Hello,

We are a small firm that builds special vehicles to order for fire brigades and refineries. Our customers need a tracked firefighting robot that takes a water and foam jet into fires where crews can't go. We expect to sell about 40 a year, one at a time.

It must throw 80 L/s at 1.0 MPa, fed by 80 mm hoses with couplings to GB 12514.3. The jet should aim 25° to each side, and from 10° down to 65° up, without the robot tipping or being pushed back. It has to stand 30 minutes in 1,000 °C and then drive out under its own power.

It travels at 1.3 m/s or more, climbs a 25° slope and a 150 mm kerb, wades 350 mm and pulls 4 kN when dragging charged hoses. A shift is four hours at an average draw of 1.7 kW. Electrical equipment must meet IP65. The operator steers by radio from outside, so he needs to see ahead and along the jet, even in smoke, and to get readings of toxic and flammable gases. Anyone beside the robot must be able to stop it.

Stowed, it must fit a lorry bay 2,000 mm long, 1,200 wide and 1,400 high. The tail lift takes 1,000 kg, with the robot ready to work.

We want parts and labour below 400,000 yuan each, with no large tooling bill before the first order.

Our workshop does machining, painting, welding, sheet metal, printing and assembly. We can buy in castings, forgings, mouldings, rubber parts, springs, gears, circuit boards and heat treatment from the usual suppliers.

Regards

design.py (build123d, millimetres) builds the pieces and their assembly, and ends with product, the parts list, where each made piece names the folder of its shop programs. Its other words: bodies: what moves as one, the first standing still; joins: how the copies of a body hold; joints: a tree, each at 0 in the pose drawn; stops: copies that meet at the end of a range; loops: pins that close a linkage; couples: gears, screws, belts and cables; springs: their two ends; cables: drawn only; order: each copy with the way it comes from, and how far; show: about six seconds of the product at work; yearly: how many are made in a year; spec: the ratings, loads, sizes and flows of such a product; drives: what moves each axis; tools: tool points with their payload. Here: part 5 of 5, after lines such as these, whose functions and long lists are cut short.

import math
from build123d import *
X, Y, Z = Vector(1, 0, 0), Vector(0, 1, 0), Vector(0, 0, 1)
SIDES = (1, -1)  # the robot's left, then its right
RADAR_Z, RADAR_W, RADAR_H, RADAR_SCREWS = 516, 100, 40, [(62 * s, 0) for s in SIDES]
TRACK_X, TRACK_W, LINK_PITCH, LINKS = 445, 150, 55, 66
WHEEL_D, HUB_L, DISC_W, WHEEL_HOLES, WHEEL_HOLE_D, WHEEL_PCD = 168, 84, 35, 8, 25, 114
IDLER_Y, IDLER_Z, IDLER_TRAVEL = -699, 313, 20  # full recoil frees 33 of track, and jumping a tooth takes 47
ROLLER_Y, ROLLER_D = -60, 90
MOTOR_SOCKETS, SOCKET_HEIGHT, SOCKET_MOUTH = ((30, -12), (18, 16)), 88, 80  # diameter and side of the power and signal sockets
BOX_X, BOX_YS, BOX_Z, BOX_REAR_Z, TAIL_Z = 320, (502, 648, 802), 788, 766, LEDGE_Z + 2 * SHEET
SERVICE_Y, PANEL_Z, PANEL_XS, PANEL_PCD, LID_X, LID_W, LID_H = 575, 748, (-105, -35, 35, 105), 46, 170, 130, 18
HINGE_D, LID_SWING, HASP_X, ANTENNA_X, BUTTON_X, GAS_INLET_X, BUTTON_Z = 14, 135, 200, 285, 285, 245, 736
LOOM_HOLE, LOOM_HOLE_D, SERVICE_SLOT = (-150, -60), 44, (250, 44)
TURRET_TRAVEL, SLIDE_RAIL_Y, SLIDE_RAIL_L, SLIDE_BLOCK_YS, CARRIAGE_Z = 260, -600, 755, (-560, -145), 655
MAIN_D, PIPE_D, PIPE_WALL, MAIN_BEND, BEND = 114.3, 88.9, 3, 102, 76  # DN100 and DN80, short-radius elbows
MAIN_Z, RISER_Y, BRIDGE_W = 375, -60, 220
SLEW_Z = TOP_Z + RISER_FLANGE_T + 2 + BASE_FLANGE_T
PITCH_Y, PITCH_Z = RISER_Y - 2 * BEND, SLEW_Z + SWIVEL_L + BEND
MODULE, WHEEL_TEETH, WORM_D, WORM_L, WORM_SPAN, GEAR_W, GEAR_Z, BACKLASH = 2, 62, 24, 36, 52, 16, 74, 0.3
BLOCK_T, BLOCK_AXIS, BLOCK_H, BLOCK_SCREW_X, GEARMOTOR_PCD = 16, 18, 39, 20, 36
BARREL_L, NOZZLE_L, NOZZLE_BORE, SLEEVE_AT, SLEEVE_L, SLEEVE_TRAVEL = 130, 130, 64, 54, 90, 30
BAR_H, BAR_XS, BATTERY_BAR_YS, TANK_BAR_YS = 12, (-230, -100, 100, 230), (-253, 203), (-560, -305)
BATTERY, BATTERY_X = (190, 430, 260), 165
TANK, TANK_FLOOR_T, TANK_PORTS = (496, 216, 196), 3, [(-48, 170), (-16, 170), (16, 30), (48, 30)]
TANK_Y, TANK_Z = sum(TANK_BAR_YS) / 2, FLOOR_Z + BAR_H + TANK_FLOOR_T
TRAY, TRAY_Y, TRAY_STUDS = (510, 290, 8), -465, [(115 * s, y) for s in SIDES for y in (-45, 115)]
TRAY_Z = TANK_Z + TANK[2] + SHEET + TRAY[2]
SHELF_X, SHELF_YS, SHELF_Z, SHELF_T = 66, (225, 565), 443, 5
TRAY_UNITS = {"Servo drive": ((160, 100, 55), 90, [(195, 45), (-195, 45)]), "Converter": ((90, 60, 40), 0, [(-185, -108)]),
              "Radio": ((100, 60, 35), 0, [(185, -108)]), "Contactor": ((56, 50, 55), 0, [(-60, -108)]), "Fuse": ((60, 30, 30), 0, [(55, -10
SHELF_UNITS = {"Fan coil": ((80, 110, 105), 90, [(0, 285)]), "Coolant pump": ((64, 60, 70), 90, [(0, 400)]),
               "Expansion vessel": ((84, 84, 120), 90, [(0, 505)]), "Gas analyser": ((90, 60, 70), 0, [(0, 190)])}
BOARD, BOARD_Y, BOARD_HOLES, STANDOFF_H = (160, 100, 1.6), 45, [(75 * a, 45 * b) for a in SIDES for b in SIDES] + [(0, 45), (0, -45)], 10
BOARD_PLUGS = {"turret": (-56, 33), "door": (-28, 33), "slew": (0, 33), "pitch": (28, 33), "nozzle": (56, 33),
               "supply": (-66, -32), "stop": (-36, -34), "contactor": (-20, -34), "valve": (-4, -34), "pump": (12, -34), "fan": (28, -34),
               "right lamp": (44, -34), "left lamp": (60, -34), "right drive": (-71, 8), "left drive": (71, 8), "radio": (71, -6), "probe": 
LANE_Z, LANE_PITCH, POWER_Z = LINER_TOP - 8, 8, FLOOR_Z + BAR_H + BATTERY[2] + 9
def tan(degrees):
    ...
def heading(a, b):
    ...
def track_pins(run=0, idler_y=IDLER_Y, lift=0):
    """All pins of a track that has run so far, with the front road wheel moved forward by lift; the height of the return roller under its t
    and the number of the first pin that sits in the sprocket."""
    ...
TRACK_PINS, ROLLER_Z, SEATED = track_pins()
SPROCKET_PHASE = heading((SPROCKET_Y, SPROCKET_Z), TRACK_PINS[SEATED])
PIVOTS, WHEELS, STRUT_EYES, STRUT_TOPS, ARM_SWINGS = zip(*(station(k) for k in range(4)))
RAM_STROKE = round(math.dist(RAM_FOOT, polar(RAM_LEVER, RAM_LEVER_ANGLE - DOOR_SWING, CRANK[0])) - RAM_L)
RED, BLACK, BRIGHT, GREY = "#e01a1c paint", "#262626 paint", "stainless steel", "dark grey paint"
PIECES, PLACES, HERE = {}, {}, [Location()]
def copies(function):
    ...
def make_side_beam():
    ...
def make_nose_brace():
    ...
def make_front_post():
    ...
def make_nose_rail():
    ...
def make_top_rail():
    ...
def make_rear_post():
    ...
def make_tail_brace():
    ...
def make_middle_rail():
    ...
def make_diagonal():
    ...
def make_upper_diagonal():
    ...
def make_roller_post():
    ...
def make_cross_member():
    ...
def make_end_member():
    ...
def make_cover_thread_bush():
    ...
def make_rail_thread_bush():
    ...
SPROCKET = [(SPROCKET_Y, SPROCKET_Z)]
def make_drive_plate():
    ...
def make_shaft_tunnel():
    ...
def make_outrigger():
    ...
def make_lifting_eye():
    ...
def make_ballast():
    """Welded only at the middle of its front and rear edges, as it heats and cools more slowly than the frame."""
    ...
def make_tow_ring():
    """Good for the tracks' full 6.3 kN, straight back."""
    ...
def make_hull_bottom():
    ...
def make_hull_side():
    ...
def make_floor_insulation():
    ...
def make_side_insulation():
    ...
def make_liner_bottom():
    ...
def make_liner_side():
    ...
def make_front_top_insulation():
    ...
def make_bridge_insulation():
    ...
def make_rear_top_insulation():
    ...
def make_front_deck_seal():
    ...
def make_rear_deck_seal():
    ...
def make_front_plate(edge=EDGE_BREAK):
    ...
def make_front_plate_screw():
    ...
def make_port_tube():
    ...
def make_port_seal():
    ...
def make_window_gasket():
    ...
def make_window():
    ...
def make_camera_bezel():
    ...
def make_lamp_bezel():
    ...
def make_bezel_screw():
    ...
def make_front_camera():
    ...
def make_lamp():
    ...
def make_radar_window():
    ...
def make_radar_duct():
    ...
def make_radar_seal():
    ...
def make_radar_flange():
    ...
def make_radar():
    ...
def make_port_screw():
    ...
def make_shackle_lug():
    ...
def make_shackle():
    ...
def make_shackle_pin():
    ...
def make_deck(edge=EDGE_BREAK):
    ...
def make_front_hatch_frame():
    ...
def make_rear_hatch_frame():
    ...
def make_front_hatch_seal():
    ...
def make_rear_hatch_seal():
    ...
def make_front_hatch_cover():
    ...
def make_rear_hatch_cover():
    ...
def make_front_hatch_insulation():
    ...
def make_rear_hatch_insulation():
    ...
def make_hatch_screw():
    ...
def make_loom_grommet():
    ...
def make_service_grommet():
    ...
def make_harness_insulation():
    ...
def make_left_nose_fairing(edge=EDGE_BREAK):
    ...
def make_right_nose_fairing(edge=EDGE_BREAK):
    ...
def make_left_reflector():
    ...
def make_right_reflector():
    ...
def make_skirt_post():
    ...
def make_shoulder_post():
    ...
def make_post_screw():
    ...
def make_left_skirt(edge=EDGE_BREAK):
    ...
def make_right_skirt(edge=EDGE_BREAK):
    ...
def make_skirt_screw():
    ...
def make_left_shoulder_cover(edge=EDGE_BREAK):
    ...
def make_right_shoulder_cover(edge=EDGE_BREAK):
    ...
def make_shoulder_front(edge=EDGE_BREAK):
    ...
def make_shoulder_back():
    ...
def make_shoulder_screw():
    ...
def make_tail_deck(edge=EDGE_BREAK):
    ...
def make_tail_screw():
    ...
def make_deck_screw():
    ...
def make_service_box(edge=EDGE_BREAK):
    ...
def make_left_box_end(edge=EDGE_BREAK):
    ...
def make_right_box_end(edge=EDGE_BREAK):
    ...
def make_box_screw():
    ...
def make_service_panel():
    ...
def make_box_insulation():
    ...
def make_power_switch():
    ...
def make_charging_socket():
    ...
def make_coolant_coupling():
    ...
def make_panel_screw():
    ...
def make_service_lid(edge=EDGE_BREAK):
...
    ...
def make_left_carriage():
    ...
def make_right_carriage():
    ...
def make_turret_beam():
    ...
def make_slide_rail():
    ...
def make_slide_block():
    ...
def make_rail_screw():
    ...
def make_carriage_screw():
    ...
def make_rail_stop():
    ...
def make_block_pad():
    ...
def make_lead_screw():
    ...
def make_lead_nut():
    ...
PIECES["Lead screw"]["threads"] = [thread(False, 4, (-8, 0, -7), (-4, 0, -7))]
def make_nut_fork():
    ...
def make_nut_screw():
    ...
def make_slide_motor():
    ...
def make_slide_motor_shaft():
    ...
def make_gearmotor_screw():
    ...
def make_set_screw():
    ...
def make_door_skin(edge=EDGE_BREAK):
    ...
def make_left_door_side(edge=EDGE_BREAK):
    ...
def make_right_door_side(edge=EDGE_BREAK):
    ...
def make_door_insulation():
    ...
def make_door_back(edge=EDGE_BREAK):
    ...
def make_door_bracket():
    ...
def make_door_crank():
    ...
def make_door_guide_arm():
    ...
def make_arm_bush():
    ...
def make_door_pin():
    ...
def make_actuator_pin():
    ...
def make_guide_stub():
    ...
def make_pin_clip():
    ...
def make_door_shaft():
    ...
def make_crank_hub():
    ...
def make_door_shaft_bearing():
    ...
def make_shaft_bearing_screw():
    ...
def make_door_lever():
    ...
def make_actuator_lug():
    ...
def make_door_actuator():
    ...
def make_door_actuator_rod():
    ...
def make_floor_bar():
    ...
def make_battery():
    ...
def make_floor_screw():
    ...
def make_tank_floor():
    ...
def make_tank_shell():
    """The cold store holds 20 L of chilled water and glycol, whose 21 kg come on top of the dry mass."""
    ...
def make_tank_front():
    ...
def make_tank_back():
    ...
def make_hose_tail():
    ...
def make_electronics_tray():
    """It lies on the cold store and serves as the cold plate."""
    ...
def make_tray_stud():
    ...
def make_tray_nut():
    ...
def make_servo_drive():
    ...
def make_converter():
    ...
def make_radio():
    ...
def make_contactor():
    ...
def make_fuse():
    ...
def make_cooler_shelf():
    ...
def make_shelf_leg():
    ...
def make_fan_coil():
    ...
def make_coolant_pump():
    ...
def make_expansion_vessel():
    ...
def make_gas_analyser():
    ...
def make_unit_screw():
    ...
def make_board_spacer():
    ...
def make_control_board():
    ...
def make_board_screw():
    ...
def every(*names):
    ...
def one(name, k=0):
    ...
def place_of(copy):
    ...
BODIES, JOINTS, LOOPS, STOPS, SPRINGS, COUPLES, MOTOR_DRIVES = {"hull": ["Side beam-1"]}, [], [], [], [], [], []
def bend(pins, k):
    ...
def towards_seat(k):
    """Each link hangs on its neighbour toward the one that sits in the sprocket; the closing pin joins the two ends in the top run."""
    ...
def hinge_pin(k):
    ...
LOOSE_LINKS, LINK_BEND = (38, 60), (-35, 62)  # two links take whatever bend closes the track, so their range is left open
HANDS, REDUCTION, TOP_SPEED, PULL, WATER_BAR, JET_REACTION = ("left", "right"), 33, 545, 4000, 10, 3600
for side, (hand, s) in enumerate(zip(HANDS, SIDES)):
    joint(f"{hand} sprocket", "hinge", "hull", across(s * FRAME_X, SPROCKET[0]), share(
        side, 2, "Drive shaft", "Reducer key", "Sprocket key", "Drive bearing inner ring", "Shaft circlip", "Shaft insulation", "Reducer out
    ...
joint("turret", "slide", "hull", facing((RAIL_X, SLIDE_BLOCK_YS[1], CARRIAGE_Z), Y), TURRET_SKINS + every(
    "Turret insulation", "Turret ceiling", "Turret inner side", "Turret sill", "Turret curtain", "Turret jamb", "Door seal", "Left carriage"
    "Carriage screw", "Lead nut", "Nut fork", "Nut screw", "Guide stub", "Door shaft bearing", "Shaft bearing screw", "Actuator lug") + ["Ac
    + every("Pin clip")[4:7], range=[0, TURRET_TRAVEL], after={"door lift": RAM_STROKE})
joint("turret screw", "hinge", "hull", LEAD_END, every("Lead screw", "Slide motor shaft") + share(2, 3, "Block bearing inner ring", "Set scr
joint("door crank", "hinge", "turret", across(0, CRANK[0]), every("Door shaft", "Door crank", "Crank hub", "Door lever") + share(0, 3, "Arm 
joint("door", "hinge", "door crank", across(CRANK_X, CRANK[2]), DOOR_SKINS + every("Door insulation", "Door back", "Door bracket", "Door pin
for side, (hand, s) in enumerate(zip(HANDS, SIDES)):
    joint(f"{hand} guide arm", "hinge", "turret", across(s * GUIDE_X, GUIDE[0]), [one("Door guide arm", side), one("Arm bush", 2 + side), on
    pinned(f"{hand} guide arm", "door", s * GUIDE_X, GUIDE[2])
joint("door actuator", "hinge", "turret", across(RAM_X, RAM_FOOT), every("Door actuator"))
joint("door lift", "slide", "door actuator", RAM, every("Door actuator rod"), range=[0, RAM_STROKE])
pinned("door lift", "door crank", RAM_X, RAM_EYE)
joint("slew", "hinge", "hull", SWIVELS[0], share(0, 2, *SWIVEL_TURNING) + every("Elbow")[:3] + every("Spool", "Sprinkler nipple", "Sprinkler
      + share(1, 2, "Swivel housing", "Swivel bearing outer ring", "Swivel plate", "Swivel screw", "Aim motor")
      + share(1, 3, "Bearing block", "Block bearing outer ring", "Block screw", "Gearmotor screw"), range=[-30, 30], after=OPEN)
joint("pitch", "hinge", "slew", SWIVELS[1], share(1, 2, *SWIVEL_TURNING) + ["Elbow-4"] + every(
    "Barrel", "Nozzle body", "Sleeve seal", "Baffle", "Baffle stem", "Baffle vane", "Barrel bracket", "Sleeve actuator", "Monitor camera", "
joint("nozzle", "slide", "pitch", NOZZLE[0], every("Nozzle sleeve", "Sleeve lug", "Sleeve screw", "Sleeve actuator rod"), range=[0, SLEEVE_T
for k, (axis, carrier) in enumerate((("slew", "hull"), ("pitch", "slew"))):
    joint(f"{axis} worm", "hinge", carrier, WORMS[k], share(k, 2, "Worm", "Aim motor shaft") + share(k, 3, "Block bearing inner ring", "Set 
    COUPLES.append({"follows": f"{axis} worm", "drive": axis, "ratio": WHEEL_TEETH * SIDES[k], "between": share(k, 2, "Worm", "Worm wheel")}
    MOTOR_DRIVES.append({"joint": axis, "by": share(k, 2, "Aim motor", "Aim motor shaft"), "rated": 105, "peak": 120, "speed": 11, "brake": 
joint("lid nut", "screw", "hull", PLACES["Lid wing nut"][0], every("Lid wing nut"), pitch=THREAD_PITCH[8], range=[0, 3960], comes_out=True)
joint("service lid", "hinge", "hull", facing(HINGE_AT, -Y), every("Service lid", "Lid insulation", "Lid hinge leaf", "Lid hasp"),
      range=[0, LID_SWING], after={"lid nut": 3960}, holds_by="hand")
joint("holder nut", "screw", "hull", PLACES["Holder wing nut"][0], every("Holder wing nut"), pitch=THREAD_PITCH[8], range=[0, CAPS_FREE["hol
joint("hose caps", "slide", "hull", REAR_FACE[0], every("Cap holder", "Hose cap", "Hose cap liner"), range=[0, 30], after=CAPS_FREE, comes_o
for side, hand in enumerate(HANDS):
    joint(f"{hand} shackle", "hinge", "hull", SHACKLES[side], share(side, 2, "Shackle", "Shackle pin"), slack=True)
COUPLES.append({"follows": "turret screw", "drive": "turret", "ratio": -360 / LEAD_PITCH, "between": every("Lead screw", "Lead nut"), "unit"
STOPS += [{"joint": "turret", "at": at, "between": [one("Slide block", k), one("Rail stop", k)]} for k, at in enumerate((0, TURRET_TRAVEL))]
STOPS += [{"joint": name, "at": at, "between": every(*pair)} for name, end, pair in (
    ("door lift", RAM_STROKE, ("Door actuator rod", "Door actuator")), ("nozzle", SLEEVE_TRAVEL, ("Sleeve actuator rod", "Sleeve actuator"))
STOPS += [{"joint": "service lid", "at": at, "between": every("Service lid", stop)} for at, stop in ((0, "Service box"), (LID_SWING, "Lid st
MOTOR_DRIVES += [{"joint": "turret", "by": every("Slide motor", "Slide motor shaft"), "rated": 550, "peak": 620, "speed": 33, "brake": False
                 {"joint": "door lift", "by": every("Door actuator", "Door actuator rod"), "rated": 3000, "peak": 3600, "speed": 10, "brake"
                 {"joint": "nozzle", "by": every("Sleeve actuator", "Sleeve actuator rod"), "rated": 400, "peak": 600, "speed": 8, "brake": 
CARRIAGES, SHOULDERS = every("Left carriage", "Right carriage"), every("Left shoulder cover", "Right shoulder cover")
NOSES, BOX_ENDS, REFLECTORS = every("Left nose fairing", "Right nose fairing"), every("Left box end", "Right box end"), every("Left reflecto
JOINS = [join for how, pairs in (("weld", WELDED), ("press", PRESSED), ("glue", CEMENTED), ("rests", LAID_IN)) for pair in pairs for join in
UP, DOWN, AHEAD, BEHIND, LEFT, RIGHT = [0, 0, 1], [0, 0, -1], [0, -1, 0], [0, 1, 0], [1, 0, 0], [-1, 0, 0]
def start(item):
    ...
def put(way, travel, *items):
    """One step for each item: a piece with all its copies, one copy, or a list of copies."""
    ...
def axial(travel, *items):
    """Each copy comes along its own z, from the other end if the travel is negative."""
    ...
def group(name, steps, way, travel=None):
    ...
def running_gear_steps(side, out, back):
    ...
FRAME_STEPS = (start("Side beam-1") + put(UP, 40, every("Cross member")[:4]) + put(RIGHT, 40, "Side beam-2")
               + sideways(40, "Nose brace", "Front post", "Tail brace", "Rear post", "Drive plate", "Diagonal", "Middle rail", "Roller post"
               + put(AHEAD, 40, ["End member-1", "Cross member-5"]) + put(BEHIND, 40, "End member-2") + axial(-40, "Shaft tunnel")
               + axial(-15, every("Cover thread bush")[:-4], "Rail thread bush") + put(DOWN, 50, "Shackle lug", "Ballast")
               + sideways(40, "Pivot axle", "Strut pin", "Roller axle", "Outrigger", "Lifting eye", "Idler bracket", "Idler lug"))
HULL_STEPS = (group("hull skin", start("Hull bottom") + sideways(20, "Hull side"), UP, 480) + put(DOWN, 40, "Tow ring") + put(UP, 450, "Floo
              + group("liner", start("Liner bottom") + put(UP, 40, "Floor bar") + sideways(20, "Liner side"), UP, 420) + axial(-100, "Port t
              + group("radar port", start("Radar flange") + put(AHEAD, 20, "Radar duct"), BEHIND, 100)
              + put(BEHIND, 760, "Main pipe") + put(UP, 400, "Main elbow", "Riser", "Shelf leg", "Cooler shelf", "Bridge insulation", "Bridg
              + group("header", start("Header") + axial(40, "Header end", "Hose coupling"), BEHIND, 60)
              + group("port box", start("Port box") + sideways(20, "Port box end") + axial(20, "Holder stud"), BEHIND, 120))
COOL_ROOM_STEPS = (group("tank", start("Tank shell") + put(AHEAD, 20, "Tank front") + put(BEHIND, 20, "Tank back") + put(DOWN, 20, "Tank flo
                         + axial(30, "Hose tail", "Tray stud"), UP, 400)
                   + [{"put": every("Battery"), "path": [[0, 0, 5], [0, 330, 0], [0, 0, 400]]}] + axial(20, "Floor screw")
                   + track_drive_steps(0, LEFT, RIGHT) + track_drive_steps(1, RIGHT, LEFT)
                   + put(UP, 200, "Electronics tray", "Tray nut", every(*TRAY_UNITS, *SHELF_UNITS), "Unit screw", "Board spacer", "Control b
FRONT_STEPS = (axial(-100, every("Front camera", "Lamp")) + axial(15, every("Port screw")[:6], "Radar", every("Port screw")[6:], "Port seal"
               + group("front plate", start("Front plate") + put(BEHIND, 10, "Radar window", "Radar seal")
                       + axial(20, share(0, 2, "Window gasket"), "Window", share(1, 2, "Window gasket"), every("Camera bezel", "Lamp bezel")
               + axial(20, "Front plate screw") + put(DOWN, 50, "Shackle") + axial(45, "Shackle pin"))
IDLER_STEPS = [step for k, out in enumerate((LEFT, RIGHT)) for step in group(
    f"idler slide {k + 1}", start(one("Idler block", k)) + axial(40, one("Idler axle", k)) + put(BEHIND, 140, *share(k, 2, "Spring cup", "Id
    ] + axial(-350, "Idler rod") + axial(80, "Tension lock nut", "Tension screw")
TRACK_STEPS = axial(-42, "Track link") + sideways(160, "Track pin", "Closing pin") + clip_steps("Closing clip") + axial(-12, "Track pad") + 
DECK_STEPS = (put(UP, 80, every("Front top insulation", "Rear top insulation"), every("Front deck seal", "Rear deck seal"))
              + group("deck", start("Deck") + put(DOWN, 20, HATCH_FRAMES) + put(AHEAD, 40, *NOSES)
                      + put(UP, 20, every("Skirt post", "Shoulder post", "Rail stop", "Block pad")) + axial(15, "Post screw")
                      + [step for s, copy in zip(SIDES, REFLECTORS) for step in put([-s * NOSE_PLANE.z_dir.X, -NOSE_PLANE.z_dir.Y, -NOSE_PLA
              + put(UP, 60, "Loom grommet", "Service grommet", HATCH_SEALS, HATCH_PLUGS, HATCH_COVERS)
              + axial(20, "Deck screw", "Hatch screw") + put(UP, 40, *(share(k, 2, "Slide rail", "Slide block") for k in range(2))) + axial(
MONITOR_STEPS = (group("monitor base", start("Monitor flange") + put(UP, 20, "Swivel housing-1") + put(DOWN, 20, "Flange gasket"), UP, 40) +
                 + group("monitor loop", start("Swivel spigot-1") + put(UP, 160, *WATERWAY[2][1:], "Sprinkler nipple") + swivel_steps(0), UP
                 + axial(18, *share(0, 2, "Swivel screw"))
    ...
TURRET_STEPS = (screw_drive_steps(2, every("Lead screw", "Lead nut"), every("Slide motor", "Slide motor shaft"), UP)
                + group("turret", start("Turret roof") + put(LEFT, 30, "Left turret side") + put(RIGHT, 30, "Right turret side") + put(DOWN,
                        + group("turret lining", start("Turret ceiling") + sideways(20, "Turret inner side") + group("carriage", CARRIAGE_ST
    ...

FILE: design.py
BODY_STEPS = ([{"put": [skirt], "path": [[0.8 * s, 0, 0], [0, 0, 620]]} for s, skirt in zip(SIDES, every("Left skirt", "Right skirt"))]
              + axial(20, "Skirt screw")
              + group("tail", start("Tail deck") + put(DOWN, 110, every("Cover thread bush")[-4:], "Harness insulation"), UP, 120) + axial(20, "Tail screw")
              + [step for k in range(2) for step in group(f"shoulder {k + 1}", start(SHOULDERS[k]) + put(AHEAD, 20, one("Shoulder front", k))
                                                          + put(BEHIND, 20, one("Shoulder back", k)), UP, 300)]
              + axial(20, "Shoulder screw") + put(UP, 20, "Box insulation")
              + group("service box", start("Service box") + put(LEFT, 20, BOX_ENDS[0]) + put(RIGHT, 20, BOX_ENDS[1]) + put(DOWN, 100, "Service panel")
                      + put(UP, 80, "Lid stud", "Lid stop", every("Lid hinge base", "Lid hinge leaf"), every("Power switch", "Coolant coupling", "Charging socket"), "Panel screw")
                      + axial(35, every("Antenna", "Heat probe", "Gas inlet", "Stop button"), every("Bush nut", "Button nut"))
                      + group("lid", start("Service lid") + put(LEFT, 20, "Lid hasp") + put(DOWN, 30, "Lid insulation"), UP, 40), UP, 100)
              + axial(25, "Box screw", "Lid wing nut")
              + group("caps", start("Cap holder") + put(AHEAD, 45, "Hose cap", "Hose cap liner"), BEHIND, 60) + axial(25, "Holder wing nut"))
ORDER = (FRAME_STEPS + HULL_STEPS + IDLER_STEPS + FRONT_STEPS + COOL_ROOM_STEPS + running_gear_steps(0, LEFT, RIGHT) + running_gear_steps(1, RIGHT, LEFT)
         + axial(30, "Hub cap", "Pin cap", "Hub cap screw", "Pin cap screw") + TRACK_STEPS + DECK_STEPS + MONITOR_STEPS + TURRET_STEPS + BODY_STEPS)


def driven(run):
    """The running gear after the tracks have run so far: the springs give a little, the idlers take up the slack, and each link bends to its place."""
    give = next(step / 20 for step in range(-100, 600) if track_pins(run, IDLER_Y + step / 20, 1)[1] > ROLLER_Z + 1)
    pins = track_pins(run, IDLER_Y + give, 1)[0]
    turn = heading(SPROCKET[0], pins[SEATED]) - SPROCKET_PHASE
    moves = {f"link {k + 1}": (1 if towards_seat(k) < 0 else -1) * (bend(pins, hinge_pin(k)) - bend(TRACK_PINS, hinge_pin(k))) for k in range(LINKS) if k not in LOOSE_LINKS}
    moves |= {f"link {SEATED + 1}": turn, "sprocket": turn, "idler slide": max(give, 0) + 3, "roller": math.degrees(2 * run / ROLLER_D)}
    moves |= {f"arm {k + 1}": math.copysign(1, ARM_SWINGS[k]) for k in range(4)}
    moves |= {name: math.degrees(2 * run / WHEEL_D) for name in ("idler", *(f"wheel {k + 1}" for k in range(4)))}
    return {f"{hand} {name}": round(value, 4) for hand in HANDS for name, value in moves.items()}


# ---------------------------------------------------------------- harness and hoses

def cable(d, *way, finish="black rubber"):
    """A cable through corner points, each rounded to 3.5 diameters. A body's name in the way holds for the points after it."""
    body, corners, through = "hull", [], []
    for item in way:
        if isinstance(item, str):
            body = item
        else:
            corners.append((body, Vector(item)))
    ways = [(b - a).normalized() for (_, a), (_, b) in zip(corners, corners[1:])]
    for (body, point), before, after in zip(corners, [ways[0], *ways], [*ways, ways[-1]]):
        reach = 3.5 * d * tan(before.get_angle(after) / 2)
        marks = [(point - before * reach, before), (point + after * reach, after)] if reach > 0.5 else [(point, after)]
        through += [[body, [round(v, 2) for v in at], [round(v, 4) for v in along]] for at, along in marks]
    return {"d": d, "finish": finish, "through": through}


def spot(copy, x=0, y=0, z=0):
    return (place_of(copy) * Pos(x, y, z)).position


def rising(point, z=LANE_Z):
    return [point, (point.X, point.Y, z)]


def from_plug(name, z=LANE_Z):
    return rising(spot("Control board-1", *BOARD_PLUGS[name], BOARD[2]), z)


def from_socket(name, along=0, k=0, z=LANE_Z):
    return rising(spot(one(name, k), along, 0, TRAY_UNITS[name][0][2] + 8), z)


def lane(x, end, z=LANE_Z):
    """A run under the top insulation, from behind the tray to the rear."""
    return [(x, TRAY_Y + TRAY[1] / 2, z), (x, end, z)]


def loom(k, top):
    """Place k of the seven in the loom, along the hull and up through the deck to the height top."""
    x, y = LOOM_HOLE[0] + LANE_PITCH / 2 * (k - 3), LOOM_HOLE[1] + LANE_PITCH * (k % 2 - 0.5)
    return [*lane(x, y, LANE_Z - LANE_PITCH * (1 + k % 2)), (x, y, top)]


def over_slew(k):
    """On from the loom to the slew axis, where the cable only twists."""
    return [*loom(k, PITCH_Z + 75 + LANE_PITCH * (6 - k)), "slew", (-10, RISER_Y, PITCH_Z + 75 + LANE_PITCH * (6 - k))]


def into_box(x, dy, height=4):
    s = math.copysign(1, x)
    return [*lane(x, SERVICE_Y + dy), (x, SERVICE_Y + dy, TAIL_Z + height), (s * ANTENNA_X, SERVICE_Y + dy, TAIL_Z + height)]


def pole(k, x, y=0, z=POWER_Z):
    """A point by a battery's terminals; x runs outward from between them, so that plus is at -30 and minus at 30."""
    return Vector(SIDES[k] * (BATTERY_X + x), sum(BATTERY_BAR_YS) / 2 + 30 - BATTERY[1] / 2 + y, z)


def from_tank(k):
    """From a hose tail down to the run under the water main."""
    tail, low = spot(one("Hose tail", k), z=24), TANK_Z + TANK_PORTS[-1][1]
    return [tail] if tail.Z < low + 1 else [tail, tail + Y * 90, (tail.X, tail.Y + 90, low)]


PLUS, COOLANT, HOSE_Z, FITTING_Z = "red rubber", "blue rubber", TANK_Z + TANK_PORTS[-1][1], PANEL_Z - 28
POWER_CABLES = [
    cable(9, pole(0, -38), pole(1, -38), finish=PLUS), cable(9, pole(0, 30, 8), pole(0, 30, 50), pole(1, 30, 50), pole(1, 30, 8)),
    cable(11, pole(0, -30, -8), pole(0, -50, -270), spot("Fuse-1", 20, 45, 18), spot("Fuse-1", 20, 15, 18), finish=PLUS),
    cable(11, spot("Fuse-1", -30, 0, 18), spot("Contactor-1", 25, 0, 18), finish=PLUS),
    cable(6, *from_socket("Fuse", -8), *lane(PANEL_XS[0] + 5, SERVICE_Y), (PANEL_XS[0] + 5, SERVICE_Y, FITTING_Z), finish=PLUS),
    cable(4, *from_socket("Converter", 0), *lane(PANEL_XS[0] - 5, SERVICE_Y), (PANEL_XS[0] - 5, SERVICE_Y, FITTING_Z), finish=PLUS),
    cable(4, *from_socket("Converter", -14), *from_socket("Servo drive", -30, 1)[::-1]),
    cable(7, *from_socket("Converter", 14, z=LANE_Z - LANE_PITCH), *from_plug("supply", LANE_Z - LANE_PITCH)[::-1]),
    cable(6, *from_socket("Fuse", 8), *lane(PANEL_XS[3] - 5, SERVICE_Y), (PANEL_XS[3] - 5, SERVICE_Y, FITTING_Z), finish=PLUS),
    cable(6, *rising(pole(0, 30, z=POWER_Z + 5)), (PANEL_XS[3] + 5, 0, LANE_Z), *rising(Vector(PANEL_XS[3] + 5, SERVICE_Y, FITTING_Z))[::-1])]
for k, (hand, s) in enumerate(zip(HANDS, SIDES)):
    drive, motor = one("Servo drive", k), one("Track motor", k)
    POWER_CABLES += [
        cable(9, spot("Contactor-1", 7 * s, 24, 42), spot("Contactor-1", 7 * s, 88, 42), spot(drive, -65, 50 * s, 42), finish=PLUS),
        cable(9, pole(k, 30, -8), spot(drive, 40, 0, POWER_Z - TRAY_Z)),
        *(cable(d, spot(drive, 80, -s * x, 40), spot(drive, 110, -s * x, 40), pole(k, 30 + x, -45, POWER_Z + 4), pole(k, 30 + x, 420, POWER_Z + 4),
                spot(motor, SOCKET_HEIGHT, side, SOCKET_MOUTH + 60), spot(motor, SOCKET_HEIGHT, side, SOCKET_MOUTH), finish=finish)
          for d, x, (_, side), finish in zip((16, 7), (32 + 10 * s, 32 - 10 * s), MOTOR_SOCKETS, ("orange rubber", "green rubber"))),
        cable(5, *from_plug(f"{hand} drive", POWER_Z - 14), spot(drive, BOARD_PLUGS[f"{hand} drive"][1], 50 * s, POWER_Z - 14 - TRAY_Z))]
SIGNAL_CABLES = [
    cable(4, *from_plug("contactor", POWER_Z + 10), *rising(spot("Contactor-1", z=TRAY_UNITS["Contactor"][0][2]), POWER_Z + 10)[::-1]),
    cable(5, *from_plug("radio", POWER_Z + 10), *from_socket("Radio", 20, z=POWER_Z + 10)[::-1]),
    cable(5, *from_socket("Radio", -20), *rising(spot("Front camera-1", z=-50))[::-1], spot("Front camera-1", z=-22)),
    *(cable(4, *from_plug(f"{hand} lamp", POWER_Z + 3), *rising(spot(one("Lamp", k), z=-50), POWER_Z + 3)[::-1], spot(one("Lamp", k), z=-22))
      for k, hand in enumerate(HANDS)),
    *(cable(4, *from_socket("Radio", 5 + 5 * s), *into_box(78 * s, -10), spot(one("Antenna", k), z=-36), spot(one("Antenna", k), z=-16)) for k, s in enumerate(SIDES)),
    *(cable(4, *from_plug(plug, POWER_Z), *into_box(x, 10), spot(copy, z=-90), spot(copy, z=-depth))
      for plug, x, copy, depth in (("stop", -70, "Stop button-1", 30), ("probe", 70, "Heat probe-1", 16))),
    cable(5, spot("Radio-1", -30, -30, 25), spot("Radio-1", -30, -55, 25), spot("Radar-1", 100, 0, 14), spot("Radar-1", RADAR_W / 2 + 4, 0, 14)),
    cable(5, spot("Radio-1", -40, 30, 12), spot("Radio-1", -40, 45, 12), spot("Radio-1", -85, 90, 12), spot("Radio-1", -85, 220, 12),
          (62, pole(0, 0).Y - 30, LANE_Z), (62, RISER_Y + MAIN_D, LANE_Z), *rising(spot("Gas analyser-1", z=78))[::-1]),
    *(cable(4, *from_plug(plug, POWER_Z - 22), *lane(x, spot(copy).Y), spot(copy, 0, -x, 58), spot(copy, 0, -SHELF_UNITS[copy[:-2]][0][1] / 2, 58))
      for plug, x, copy in (("fan", 92, "Fan coil-1"), ("pump", 85, "Coolant pump-1")))]
LOOM_CABLES = [
    cable(6, *from_plug("turret", POWER_Z - 14), *loom(0, CARRIAGE_Z), spot("Slide motor-1", z=175) + X * 70, spot("Slide motor-1", z=175), spot("Slide motor-1", z=130)),
    cable(6, *from_plug("door", LANE_Z - 2 * LANE_PITCH), *loom(1, 700), (-175, -130, 800), "door actuator", spot("Door actuator-1", 52, 0, 400),
          spot("Door actuator-1", 52, 0, 170)),  # this bow is longer than the way to the actuator with the turret back
    cable(6, *from_plug("slew", LANE_Z - 2 * LANE_PITCH), *loom(5, SLEW_Z + GEAR_Z + 50), *rising(spot("Aim motor-1", z=100) + Z * 20, SLEW_Z + GEAR_Z + 50)[::-1]),
    cable(6, *from_plug("pitch", LANE_Z - LANE_PITCH), *over_slew(6), spot("Aim motor-2", z=RISER_Y - PITCH_Y - WORM_SPAN - BLOCK_T) - X * 20),
    cable(4, *from_plug("valve", POWER_Z - 22), *over_slew(4), spot("Sprinkler valve-1", -70, 60, 25), spot("Sprinkler valve-1", 40, 60, 25), spot("Sprinkler valve-1", 40, 15, 25)),
    cable(6, *from_plug("nozzle", POWER_Z - 22), *over_slew(3), (-10, RISER_Y - 70, PITCH_Z + 80), (-60, PITCH_Y + 50, PITCH_Z), "pitch", (-60, PITCH_Y - 50, PITCH_Z),
          spot("Sleeve actuator-1", -60, 0, -20), spot("Sleeve actuator-1", -60, 0, 30), spot("Sleeve actuator-1", -17, 0, 30)),
    cable(6, *from_socket("Radio", -10, z=LANE_Z - LANE_PITCH), *over_slew(2), (-20, RISER_Y - 70, PITCH_Z + 88), (-75, PITCH_Y + 50, PITCH_Z), "pitch", (-75, PITCH_Y - 40, PITCH_Z),
          spot("Monitor camera-1", -52, 0, -25), spot("Monitor camera-1", -52, 0, 30), spot("Monitor camera-1", -25, 0, 30))]
# Each hose is drawn to the tip of its tail; it is pushed over the bead and held by an ear clamp
HOSES = [cable(14, spot("Coolant pump-1", -30, 0, 52), spot("Fan coil-1", 40, 0, 52), finish=COOLANT),
         cable(6, *rising(spot("Gas analyser-1", 34, 0, 70)), (62, SHELF_YS[0] + 60, LANE_Z),
               *into_box(62, 10, 11)[1:3], (GAS_INLET_X, SERVICE_Y + 10, TAIL_Z + 11), spot("Gas inlet-1", z=-90), spot("Gas inlet-1", z=-16), finish=BRIGHT),
         cable(10, spot("Coolant pump-1", 30, 0, 30), spot("Expansion vessel-1", -42, 0, 30), finish=COOLANT),
         *(cable(14, *from_tank(k), (48 * s, SHELF_YS[0] - 38, HOSE_Z), (108 * s, SHELF_YS[0] + 22, HOSE_Z), *way,
                 spot(copy, 0, -108 * s, 30), spot(copy, 0, -width * s, 30), finish=COOLANT)
           for k, s, copy, width, way in ((3, 1, "Coolant pump-1", 30, [(108, SHELF_YS[0] + 22, SHELF_Z + 30)]), (0, -1, "Fan coil-1", 55, []))),
         *(cable(14, *from_tank(k), (16 * s, SHELF_YS[1], HOSE_Z), *rising(Vector(80 * s, SHELF_YS[1] + 60, HOSE_Z), SHELF_Z),
                 *rising(Vector(PANEL_XS[k], SERVICE_Y, FITTING_Z), POWER_Z)[::-1], finish=COOLANT) for k, s in ((2, 1), (1, -1)))]
CABLES = POWER_CABLES + SIGNAL_CABLES + LOOM_CABLES + HOSES


if __name__ == "__main__":
    assembly = Compound(children=[
        *copies(make_side_beam),  # Side beam
        *copies(make_nose_brace),  # Nose brace
        *copies(make_front_post),  # Front post
        *copies(make_nose_rail),  # Nose rail
        *copies(make_top_rail),  # Top rail
        *copies(make_rear_post),  # Rear post
        *copies(make_tail_brace),  # Tail brace
        *copies(make_middle_rail),  # Middle rail
        *copies(make_diagonal),  # Diagonal
        *copies(make_upper_diagonal),  # Upper diagonal
        *copies(make_roller_post),  # Roller post
        *copies(make_cross_member),  # Cross member
        *copies(make_end_member),  # End member
        *copies(make_cover_thread_bush),  # Cover thread bush
        *copies(make_rail_thread_bush),  # Rail thread bush
        *copies(make_drive_plate),  # Drive plate
        *copies(make_shaft_tunnel),  # Shaft tunnel
        *copies(make_outrigger),  # Outrigger
        *copies(make_lifting_eye),  # Lifting eye
        *copies(make_ballast),  # Ballast
        *copies(make_tow_ring),  # Tow ring
        *copies(make_hull_bottom),  # Hull bottom
        *copies(make_hull_side),  # Hull side
        *copies(make_floor_insulation),  # Floor insulation
        *copies(make_side_insulation),  # Side insulation
        *copies(make_liner_bottom),  # Liner bottom
        *copies(make_liner_side),  # Liner side
        *copies(make_front_top_insulation),  # Front top insulation
        *copies(make_bridge_insulation),  # Bridge insulation
        *copies(make_rear_top_insulation),  # Rear top insulation
        *copies(make_front_deck_seal),  # Front deck seal
        *copies(make_rear_deck_seal),  # Rear deck seal
        *copies(make_front_plate),  # Front plate
        *copies(make_front_plate_screw),  # Front plate screw
        *copies(make_port_tube),  # Port tube
        *copies(make_port_seal),  # Port seal
        *copies(make_window_gasket),  # Window gasket
        *copies(make_window),  # Window
        *copies(make_camera_bezel),  # Camera bezel
        *copies(make_lamp_bezel),  # Lamp bezel
        *copies(make_bezel_screw),  # Bezel screw
        *copies(make_front_camera),  # Front camera
        *copies(make_lamp),  # Lamp
        *copies(make_radar_window),  # Radar window
        *copies(make_radar_duct),  # Radar duct
        *copies(make_radar_seal),  # Radar seal
        *copies(make_radar_flange),  # Radar flange
        *copies(make_radar),  # Radar
        *copies(make_port_screw),  # Port screw
        *copies(make_shackle_lug),  # Shackle lug
        *copies(make_shackle),  # Shackle
        *copies(make_shackle_pin),  # Shackle pin
        *copies(make_deck),  # Deck
        *copies(make_front_hatch_frame),  # Front hatch frame
        *copies(make_rear_hatch_frame),  # Rear hatch frame
        *copies(make_front_hatch_seal),  # Front hatch seal
        *copies(make_rear_hatch_seal),  # Rear hatch seal
        *copies(make_front_hatch_cover),  # Front hatch cover
        *copies(make_rear_hatch_cover),  # Rear hatch cover
        *copies(make_front_hatch_insulation),  # Front hatch insulation
        *copies(make_rear_hatch_insulation),  # Rear hatch insulation
        *copies(make_hatch_screw),  # Hatch screw
        *copies(make_loom_grommet),  # Loom grommet
        *copies(make_service_grommet),  # Service grommet
        *copies(make_harness_insulation),  # Harness insulation
        *copies(make_left_nose_fairing),  # Left nose fairing
        *copies(make_right_nose_fairing),  # Right nose fairing
        *copies(make_left_reflector),  # Left reflector
        *copies(make_right_reflector),  # Right reflector
        *copies(make_skirt_post),  # Skirt post
        *copies(make_shoulder_post),  # Shoulder post
        *copies(make_post_screw),  # Post screw
        *copies(make_left_skirt),  # Left skirt
        *copies(make_right_skirt),  # Right skirt
        *copies(make_skirt_screw),  # Skirt screw
        *copies(make_left_shoulder_cover),  # Left shoulder cover
        *copies(make_right_shoulder_cover),  # Right shoulder cover
        *copies(make_shoulder_front),  # Shoulder front
        *copies(make_shoulder_back),  # Shoulder back
        *copies(make_shoulder_screw),  # Shoulder screw
        *copies(make_tail_deck),  # Tail deck
        *copies(make_tail_screw),  # Tail screw
        *copies(make_deck_screw),  # Deck screw
        *copies(make_service_box),  # Service box
        *copies(make_left_box_end),  # Left box end
        *copies(make_right_box_end),  # Right box end
        *copies(make_box_screw),  # Box screw
        *copies(make_service_panel),  # Service panel
        *copies(make_box_insulation),  # Box insulation
        *copies(make_power_switch),  # Power switch
        *copies(make_charging_socket),  # Charging socket
        *copies(make_coolant_coupling),  # Coolant coupling
        *copies(make_panel_screw),  # Panel screw
        *copies(make_service_lid),  # Service lid
        *copies(make_lid_insulation),  # Lid insulation
        *copies(make_lid_hinge_base),  # Lid hinge base
        *copies(make_lid_hinge_leaf),  # Lid hinge leaf
        *copies(make_lid_stop),  # Lid stop
        *copies(make_lid_hasp),  # Lid hasp
        *copies(make_lid_stud),  # Lid stud
        *copies(make_lid_wing_nut),  # Lid wing nut
        *copies(make_antenna),  # Antenna
        *copies(make_heat_probe),  # Heat probe
        *copies(make_gas_inlet),  # Gas inlet
        *copies(make_bush_nut),  # Bush nut
        *copies(make_stop_button),  # Stop button
        *copies(make_button_nut),  # Button nut
        *copies(make_track_link),  # Track link
        *copies(make_track_pin),  # Track pin
        *copies(make_closing_pin),  # Closing pin
        *copies(make_closing_clip),  # Closing clip
        *copies(make_track_pad),  # Track pad
        *copies(make_pad_screw),  # Pad screw
        *copies(make_wheel_hub),  # Wheel hub
        *copies(make_wheel_disc),  # Wheel disc
        *copies(make_return_roller),  # Return roller
        *copies(make_pivot_tube),  # Pivot tube
        *copies(make_bush),  # Bush
        *copies(make_wheel_axle),  # Wheel axle
        *copies(make_idler_axle),  # Idler axle
        *copies(make_roller_axle),  # Roller axle
        *copies(make_pivot_axle),  # Pivot axle
        *copies(make_strut_pin),  # Strut pin
        *copies(make_hub_cap),  # Hub cap
        *copies(make_pin_cap),  # Pin cap
        *copies(make_hub_cap_screw),  # Hub cap screw
        *copies(make_pin_cap_screw),  # Pin cap screw
        *copies(make_front_arm),  # Front arm
        *copies(make_middle_arm),  # Middle arm
        *copies(make_rear_arm),  # Rear arm
        *copies(make_short_cheek),  # Short cheek
        *copies(make_long_cheek),  # Long cheek
        *copies(make_strut_boss),  # Strut boss
        *copies(make_strut_bolt),  # Strut bolt
        *copies(make_strut_head),  # Strut head
        *copies(make_strut_sleeve),  # Strut sleeve
        *copies(make_strut_rod),  # Strut rod
        *copies(make_head_eye_bush),  # Head eye bush
        *copies(make_rod_eye_bush),  # Rod eye bush
        *copies(make_strut_cup),  # Strut cup
        *copies(make_strut_spring),  # Strut spring
        *copies(make_front_spring),  # Front spring
        *copies(make_bump_collar),  # Bump collar
        *copies(make_idler_bracket),  # Idler bracket
        *copies(make_idler_lug),  # Idler lug
        *copies(make_idler_rod),  # Idler rod
        *copies(make_idler_block),  # Idler block
        *copies(make_spring_cup),  # Spring cup
        *copies(make_idler_spring),  # Idler spring
        *copies(make_spring_guide),  # Spring guide
        *copies(make_tension_screw),  # Tension screw
        *copies(make_tension_lock_nut),  # Tension lock nut
        *copies(make_shaft_cartridge),  # Shaft cartridge
        *copies(make_cartridge_seal),  # Cartridge seal
        *copies(make_torque_pin),  # Torque pin
        *copies(make_cartridge_screw),  # Cartridge screw
        *copies(make_drive_shaft),  # Drive shaft
        *copies(make_reducer_key),  # Reducer key
        *copies(make_sprocket_key),  # Sprocket key
        *copies(make_drive_bearing_inner_ring),  # Drive bearing inner ring
        *copies(make_drive_bearing_outer_ring),  # Drive bearing outer ring
        *copies(make_shaft_circlip),  # Shaft circlip
        *copies(make_shaft_insulation),  # Shaft insulation
        *copies(make_seal_cap_gasket),  # Seal cap gasket
        *copies(make_seal_cap),  # Seal cap
        *copies(make_shaft_packing),  # Shaft packing
        *copies(make_seal_cap_screw),  # Seal cap screw
        *copies(make_reducer_plate),  # Reducer plate
        *copies(make_reducer_plate_screw),  # Reducer plate screw
        *copies(make_lip_seal),  # Lip seal
        *copies(make_reducer_housing),  # Reducer housing
        *copies(make_reducer_output),  # Reducer output
        *copies(make_reducer_input),  # Reducer input
        *copies(make_reducer_screw),  # Reducer screw
        *copies(make_track_motor),  # Track motor
        *copies(make_track_motor_shaft),  # Track motor shaft
        *copies(make_track_motor_screw),  # Track motor screw
        *copies(make_sprocket_hub),  # Sprocket hub
        *copies(make_sprocket_flange),  # Sprocket flange
        *copies(make_sprocket_drum),  # Sprocket drum
        *copies(make_sprocket_ring),  # Sprocket ring
        *copies(make_sprocket_cover),  # Sprocket cover
        *copies(make_inner_ring_screw),  # Inner ring screw
        *copies(make_outer_ring_screw),  # Outer ring screw
        *copies(make_shaft_end_plate),  # Shaft end plate
        *copies(make_shaft_end_screw),  # Shaft end screw
        *copies(make_main_pipe),  # Main pipe
        *copies(make_main_elbow),  # Main elbow
        *copies(make_riser),  # Riser
        *copies(make_bridge),  # Bridge
        *copies(make_riser_flange),  # Riser flange
        *copies(make_flange_gasket),  # Flange gasket
        *copies(make_header),  # Header
        *copies(make_header_end),  # Header end
        *copies(make_port_box),  # Port box
        *copies(make_port_box_end),  # Port box end
        *copies(make_hose_coupling),  # Hose coupling
        *copies(make_hose_cap_liner),  # Hose cap liner
        *copies(make_hose_cap),  # Hose cap
        *copies(make_cap_holder),  # Cap holder
        *copies(make_holder_stud),  # Holder stud
        *copies(make_holder_wing_nut),  # Holder wing nut
        *copies(make_monitor_flange),  # Monitor flange
        *copies(make_flange_bolt),  # Flange bolt
        *copies(make_swivel_housing),  # Swivel housing
        *copies(make_swivel_spigot),  # Swivel spigot
        *copies(make_swivel_seal),  # Swivel seal
        *copies(make_swivel_bearing_inner_ring),  # Swivel bearing inner ring
        *copies(make_swivel_bearing_outer_ring),  # Swivel bearing outer ring
        *copies(make_swivel_circlip),  # Swivel circlip
        *copies(make_swivel_plate),  # Swivel plate
        *copies(make_swivel_screw),  # Swivel screw
        *copies(make_worm_wheel),  # Worm wheel
        *copies(make_worm_wheel_screw),  # Worm wheel screw
        *copies(make_worm),  # Worm
        *copies(make_bearing_block),  # Bearing block
        *copies(make_block_bearing_inner_ring),  # Block bearing inner ring
        *copies(make_block_bearing_outer_ring),  # Block bearing outer ring
        *copies(make_block_screw),  # Block screw
        *copies(make_aim_motor),  # Aim motor
        *copies(make_aim_motor_shaft),  # Aim motor shaft
        *copies(make_elbow),  # Elbow
        *copies(make_spool),  # Spool
        *copies(make_sprinkler_nipple),  # Sprinkler nipple
        *copies(make_sprinkler_valve),  # Sprinkler valve
        *copies(make_sprinkler_head),  # Sprinkler head
        *copies(make_barrel),  # Barrel
        *copies(make_nozzle_body),  # Nozzle body
        *copies(make_sleeve_seal),  # Sleeve seal
        *copies(make_baffle),  # Baffle
        *copies(make_baffle_stem),  # Baffle stem
        *copies(make_baffle_vane),  # Baffle vane
        *copies(make_nozzle_sleeve),  # Nozzle sleeve
        *copies(make_sleeve_lug),  # Sleeve lug
        *copies(make_sleeve_screw),  # Sleeve screw
        *copies(make_barrel_bracket),  # Barrel bracket
        *copies(make_sleeve_actuator),  # Sleeve actuator
        *copies(make_sleeve_actuator_rod),  # Sleeve actuator rod
        *copies(make_monitor_camera),  # Monitor camera
        *copies(make_bracket_screw),  # Bracket screw
        *copies(make_turret_roof),  # Turret roof
        *copies(make_left_turret_side),  # Left turret side
        *copies(make_right_turret_side),  # Right turret side
        *copies(make_turret_insulation),  # Turret insulation
        *copies(make_turret_ceiling),  # Turret ceiling
        *copies(make_turret_inner_side),  # Turret inner side
        *copies(make_turret_sill),  # Turret sill
        *copies(make_turret_curtain),  # Turret curtain
        *copies(make_turret_jamb),  # Turret jamb
        *copies(make_door_seal),  # Door seal
        *copies(make_left_carriage),  # Left carriage
        *copies(make_right_carriage),  # Right carriage
        *copies(make_turret_beam),  # Turret beam
        *copies(make_slide_rail),  # Slide rail
        *copies(make_slide_block),  # Slide block
        *copies(make_rail_screw),  # Rail screw
        *copies(make_carriage_screw),  # Carriage screw
        *copies(make_rail_stop),  # Rail stop
        *copies(make_block_pad),  # Block pad
        *copies(make_lead_screw),  # Lead screw
        *copies(make_lead_nut),  # Lead nut
        *copies(make_nut_fork),  # Nut fork
        *copies(make_nut_screw),  # Nut screw
        *copies(make_slide_motor),  # Slide motor
        *copies(make_slide_motor_shaft),  # Slide motor shaft
        *copies(make_gearmotor_screw),  # Gearmotor screw
        *copies(make_set_screw),  # Set screw
        *copies(make_door_skin),  # Door skin
        *copies(make_left_door_side),  # Left door side
        *copies(make_right_door_side),  # Right door side
        *copies(make_door_insulation),  # Door insulation
        *copies(make_door_back),  # Door back
        *copies(make_door_bracket),  # Door bracket
        *copies(make_door_crank),  # Door crank
        *copies(make_door_guide_arm),  # Door guide arm
        *copies(make_arm_bush),  # Arm bush
        *copies(make_door_pin),  # Door pin
        *copies(make_actuator_pin),  # Actuator pin
        *copies(make_guide_stub),  # Guide stub
        *copies(make_pin_clip),  # Pin clip
        *copies(make_door_shaft),  # Door shaft
        *copies(make_crank_hub),  # Crank hub
        *copies(make_door_shaft_bearing),  # Door shaft bearing

        *copies(make_shaft_bearing_screw),  # Shaft bearing screw
        *copies(make_door_lever),  # Door lever
        *copies(make_actuator_lug),  # Actuator lug
        *copies(make_door_actuator),  # Door actuator
        *copies(make_door_actuator_rod),  # Door actuator rod
        *copies(make_floor_bar),  # Floor bar
        *copies(make_battery),  # Battery
        *copies(make_floor_screw),  # Floor screw
        *copies(make_tank_floor),  # Tank floor
        *copies(make_tank_shell),  # Tank shell
        *copies(make_tank_front),  # Tank front
        *copies(make_tank_back),  # Tank back
        *copies(make_hose_tail),  # Hose tail
        *copies(make_electronics_tray),  # Electronics tray
        *copies(make_tray_stud),  # Tray stud
        *copies(make_tray_nut),  # Tray nut
        *copies(make_servo_drive),  # Servo drive
        *copies(make_converter),  # Converter
        *copies(make_radio),  # Radio
        *copies(make_contactor),  # Contactor
        *copies(make_fuse),  # Fuse
        *copies(make_cooler_shelf),  # Cooler shelf
        *copies(make_shelf_leg),  # Shelf leg
        *copies(make_fan_coil),  # Fan coil
        *copies(make_coolant_pump),  # Coolant pump
        *copies(make_expansion_vessel),  # Expansion vessel
        *copies(make_gas_analyser),  # Gas analyser
        *copies(make_unit_screw),  # Unit screw
        *copies(make_board_spacer),  # Board spacer
        *copies(make_control_board),  # Control board
        *copies(make_board_screw),  # Board screw
    ])

product = {
    "name": "Tracked firefighting robot vehicle", "yearly": 40,
    "pieces": PIECES, "bodies": BODIES, "joins": JOINS, "joints": JOINTS, "stops": STOPS, "loops": LOOPS, "couples": COUPLES, "springs": SPRINGS,
    # The payload is the water in the barrel; the monitor's real load is the jet's reaction, under "loads"
    "drives": MOTOR_DRIVES, "order": ORDER, "tools": [{"on": "Nozzle body-1", "at": list(spot("Nozzle body-1", z=NOZZLE_L)), "payload_kg": 2}],
    # 48 V rail: two packs in parallel, 300 A peak, through the 250 A fuse and the contactor to both servo drives (35 and 25 mm2 silicone cores).
    #   Each drive feeds its track motor (orange, 3 x 16 mm2, 150 A peak, limited to 500 N m at the sprocket) and that motor's encoder and brake (green). The charging socket has the 50 A fuse.
    # 24 V rail: 50 A fuse, key switch with breaker, converter (16 A), control board. The board's five bridges (3.6 A peak each) drive the turret, door, slew, pitch and nozzle motors;
    #   each motor's six-core cable also brings back its encoder or potentiometer and end switches. Its six switches (2 A each) feed contactor coil, sprinkler valve,
    #   pump, fan and both lamps by two-core cables. The radio takes 24 V and CAN from the board, feeds cameras, radar and gas analyser, and has a coaxial lead to each antenna.
    # 5 V and 3.3 V rails: made on the board, 0.5 A, for sensors, processor, CAN and the heat probe's input.
    # The stop button lies in series with the contactor's coil: it cuts both track drives, which sets their brakes, and the processor turns off the bridges.
    "cables": CABLES,
    "show": [*({"move": driven(LINK_PITCH * k / 10), "seconds": 0.06, "steady": True} for k in range(1, 31)),
             {"move": {"door lift": RAM_STROKE}, "seconds": 1.2}, {"move": {"turret": TURRET_TRAVEL}, "seconds": 0.8},
             {"move": {"pitch": 75, "nozzle": SLEEVE_TRAVEL}, "seconds": 1}, {"move": {"slew": 30, "pitch": 30}, "seconds": 0.8},
             {"move": {"slew": -30, "pitch": 5, "nozzle": 0}, "seconds": 1.2}],
    # Filled and with the turret back, the weight holds 4.1 kN m about the rear wheels; the full jet tips with 1.3 at 30 degrees up, 3.0 level and 3.5 at 15 down.
    "spec": {"size": [1100, 1750, 1200], "grams": 861000, "volts": 48, "watts": 1700, "run_hours": 4, "ip": 65, "use": "vehicle, outdoor, wet",
             "loads": [{"on": "Nozzle body-1", "newtons": JET_REACTION, "way": BEHIND}, {"on": "Shackle lug-1", "newtons": PULL, "way": AHEAD}, {"in": "Header-1", "bar": WATER_BAR}],
             "flows": [{"of": "water", "bar": WATER_BAR, "in": list(spot("Hose coupling-1", z=10)), "out": list(spot("Nozzle body-1", 20, 0, NOZZLE_L - 12)), "bore": 48}]},
}
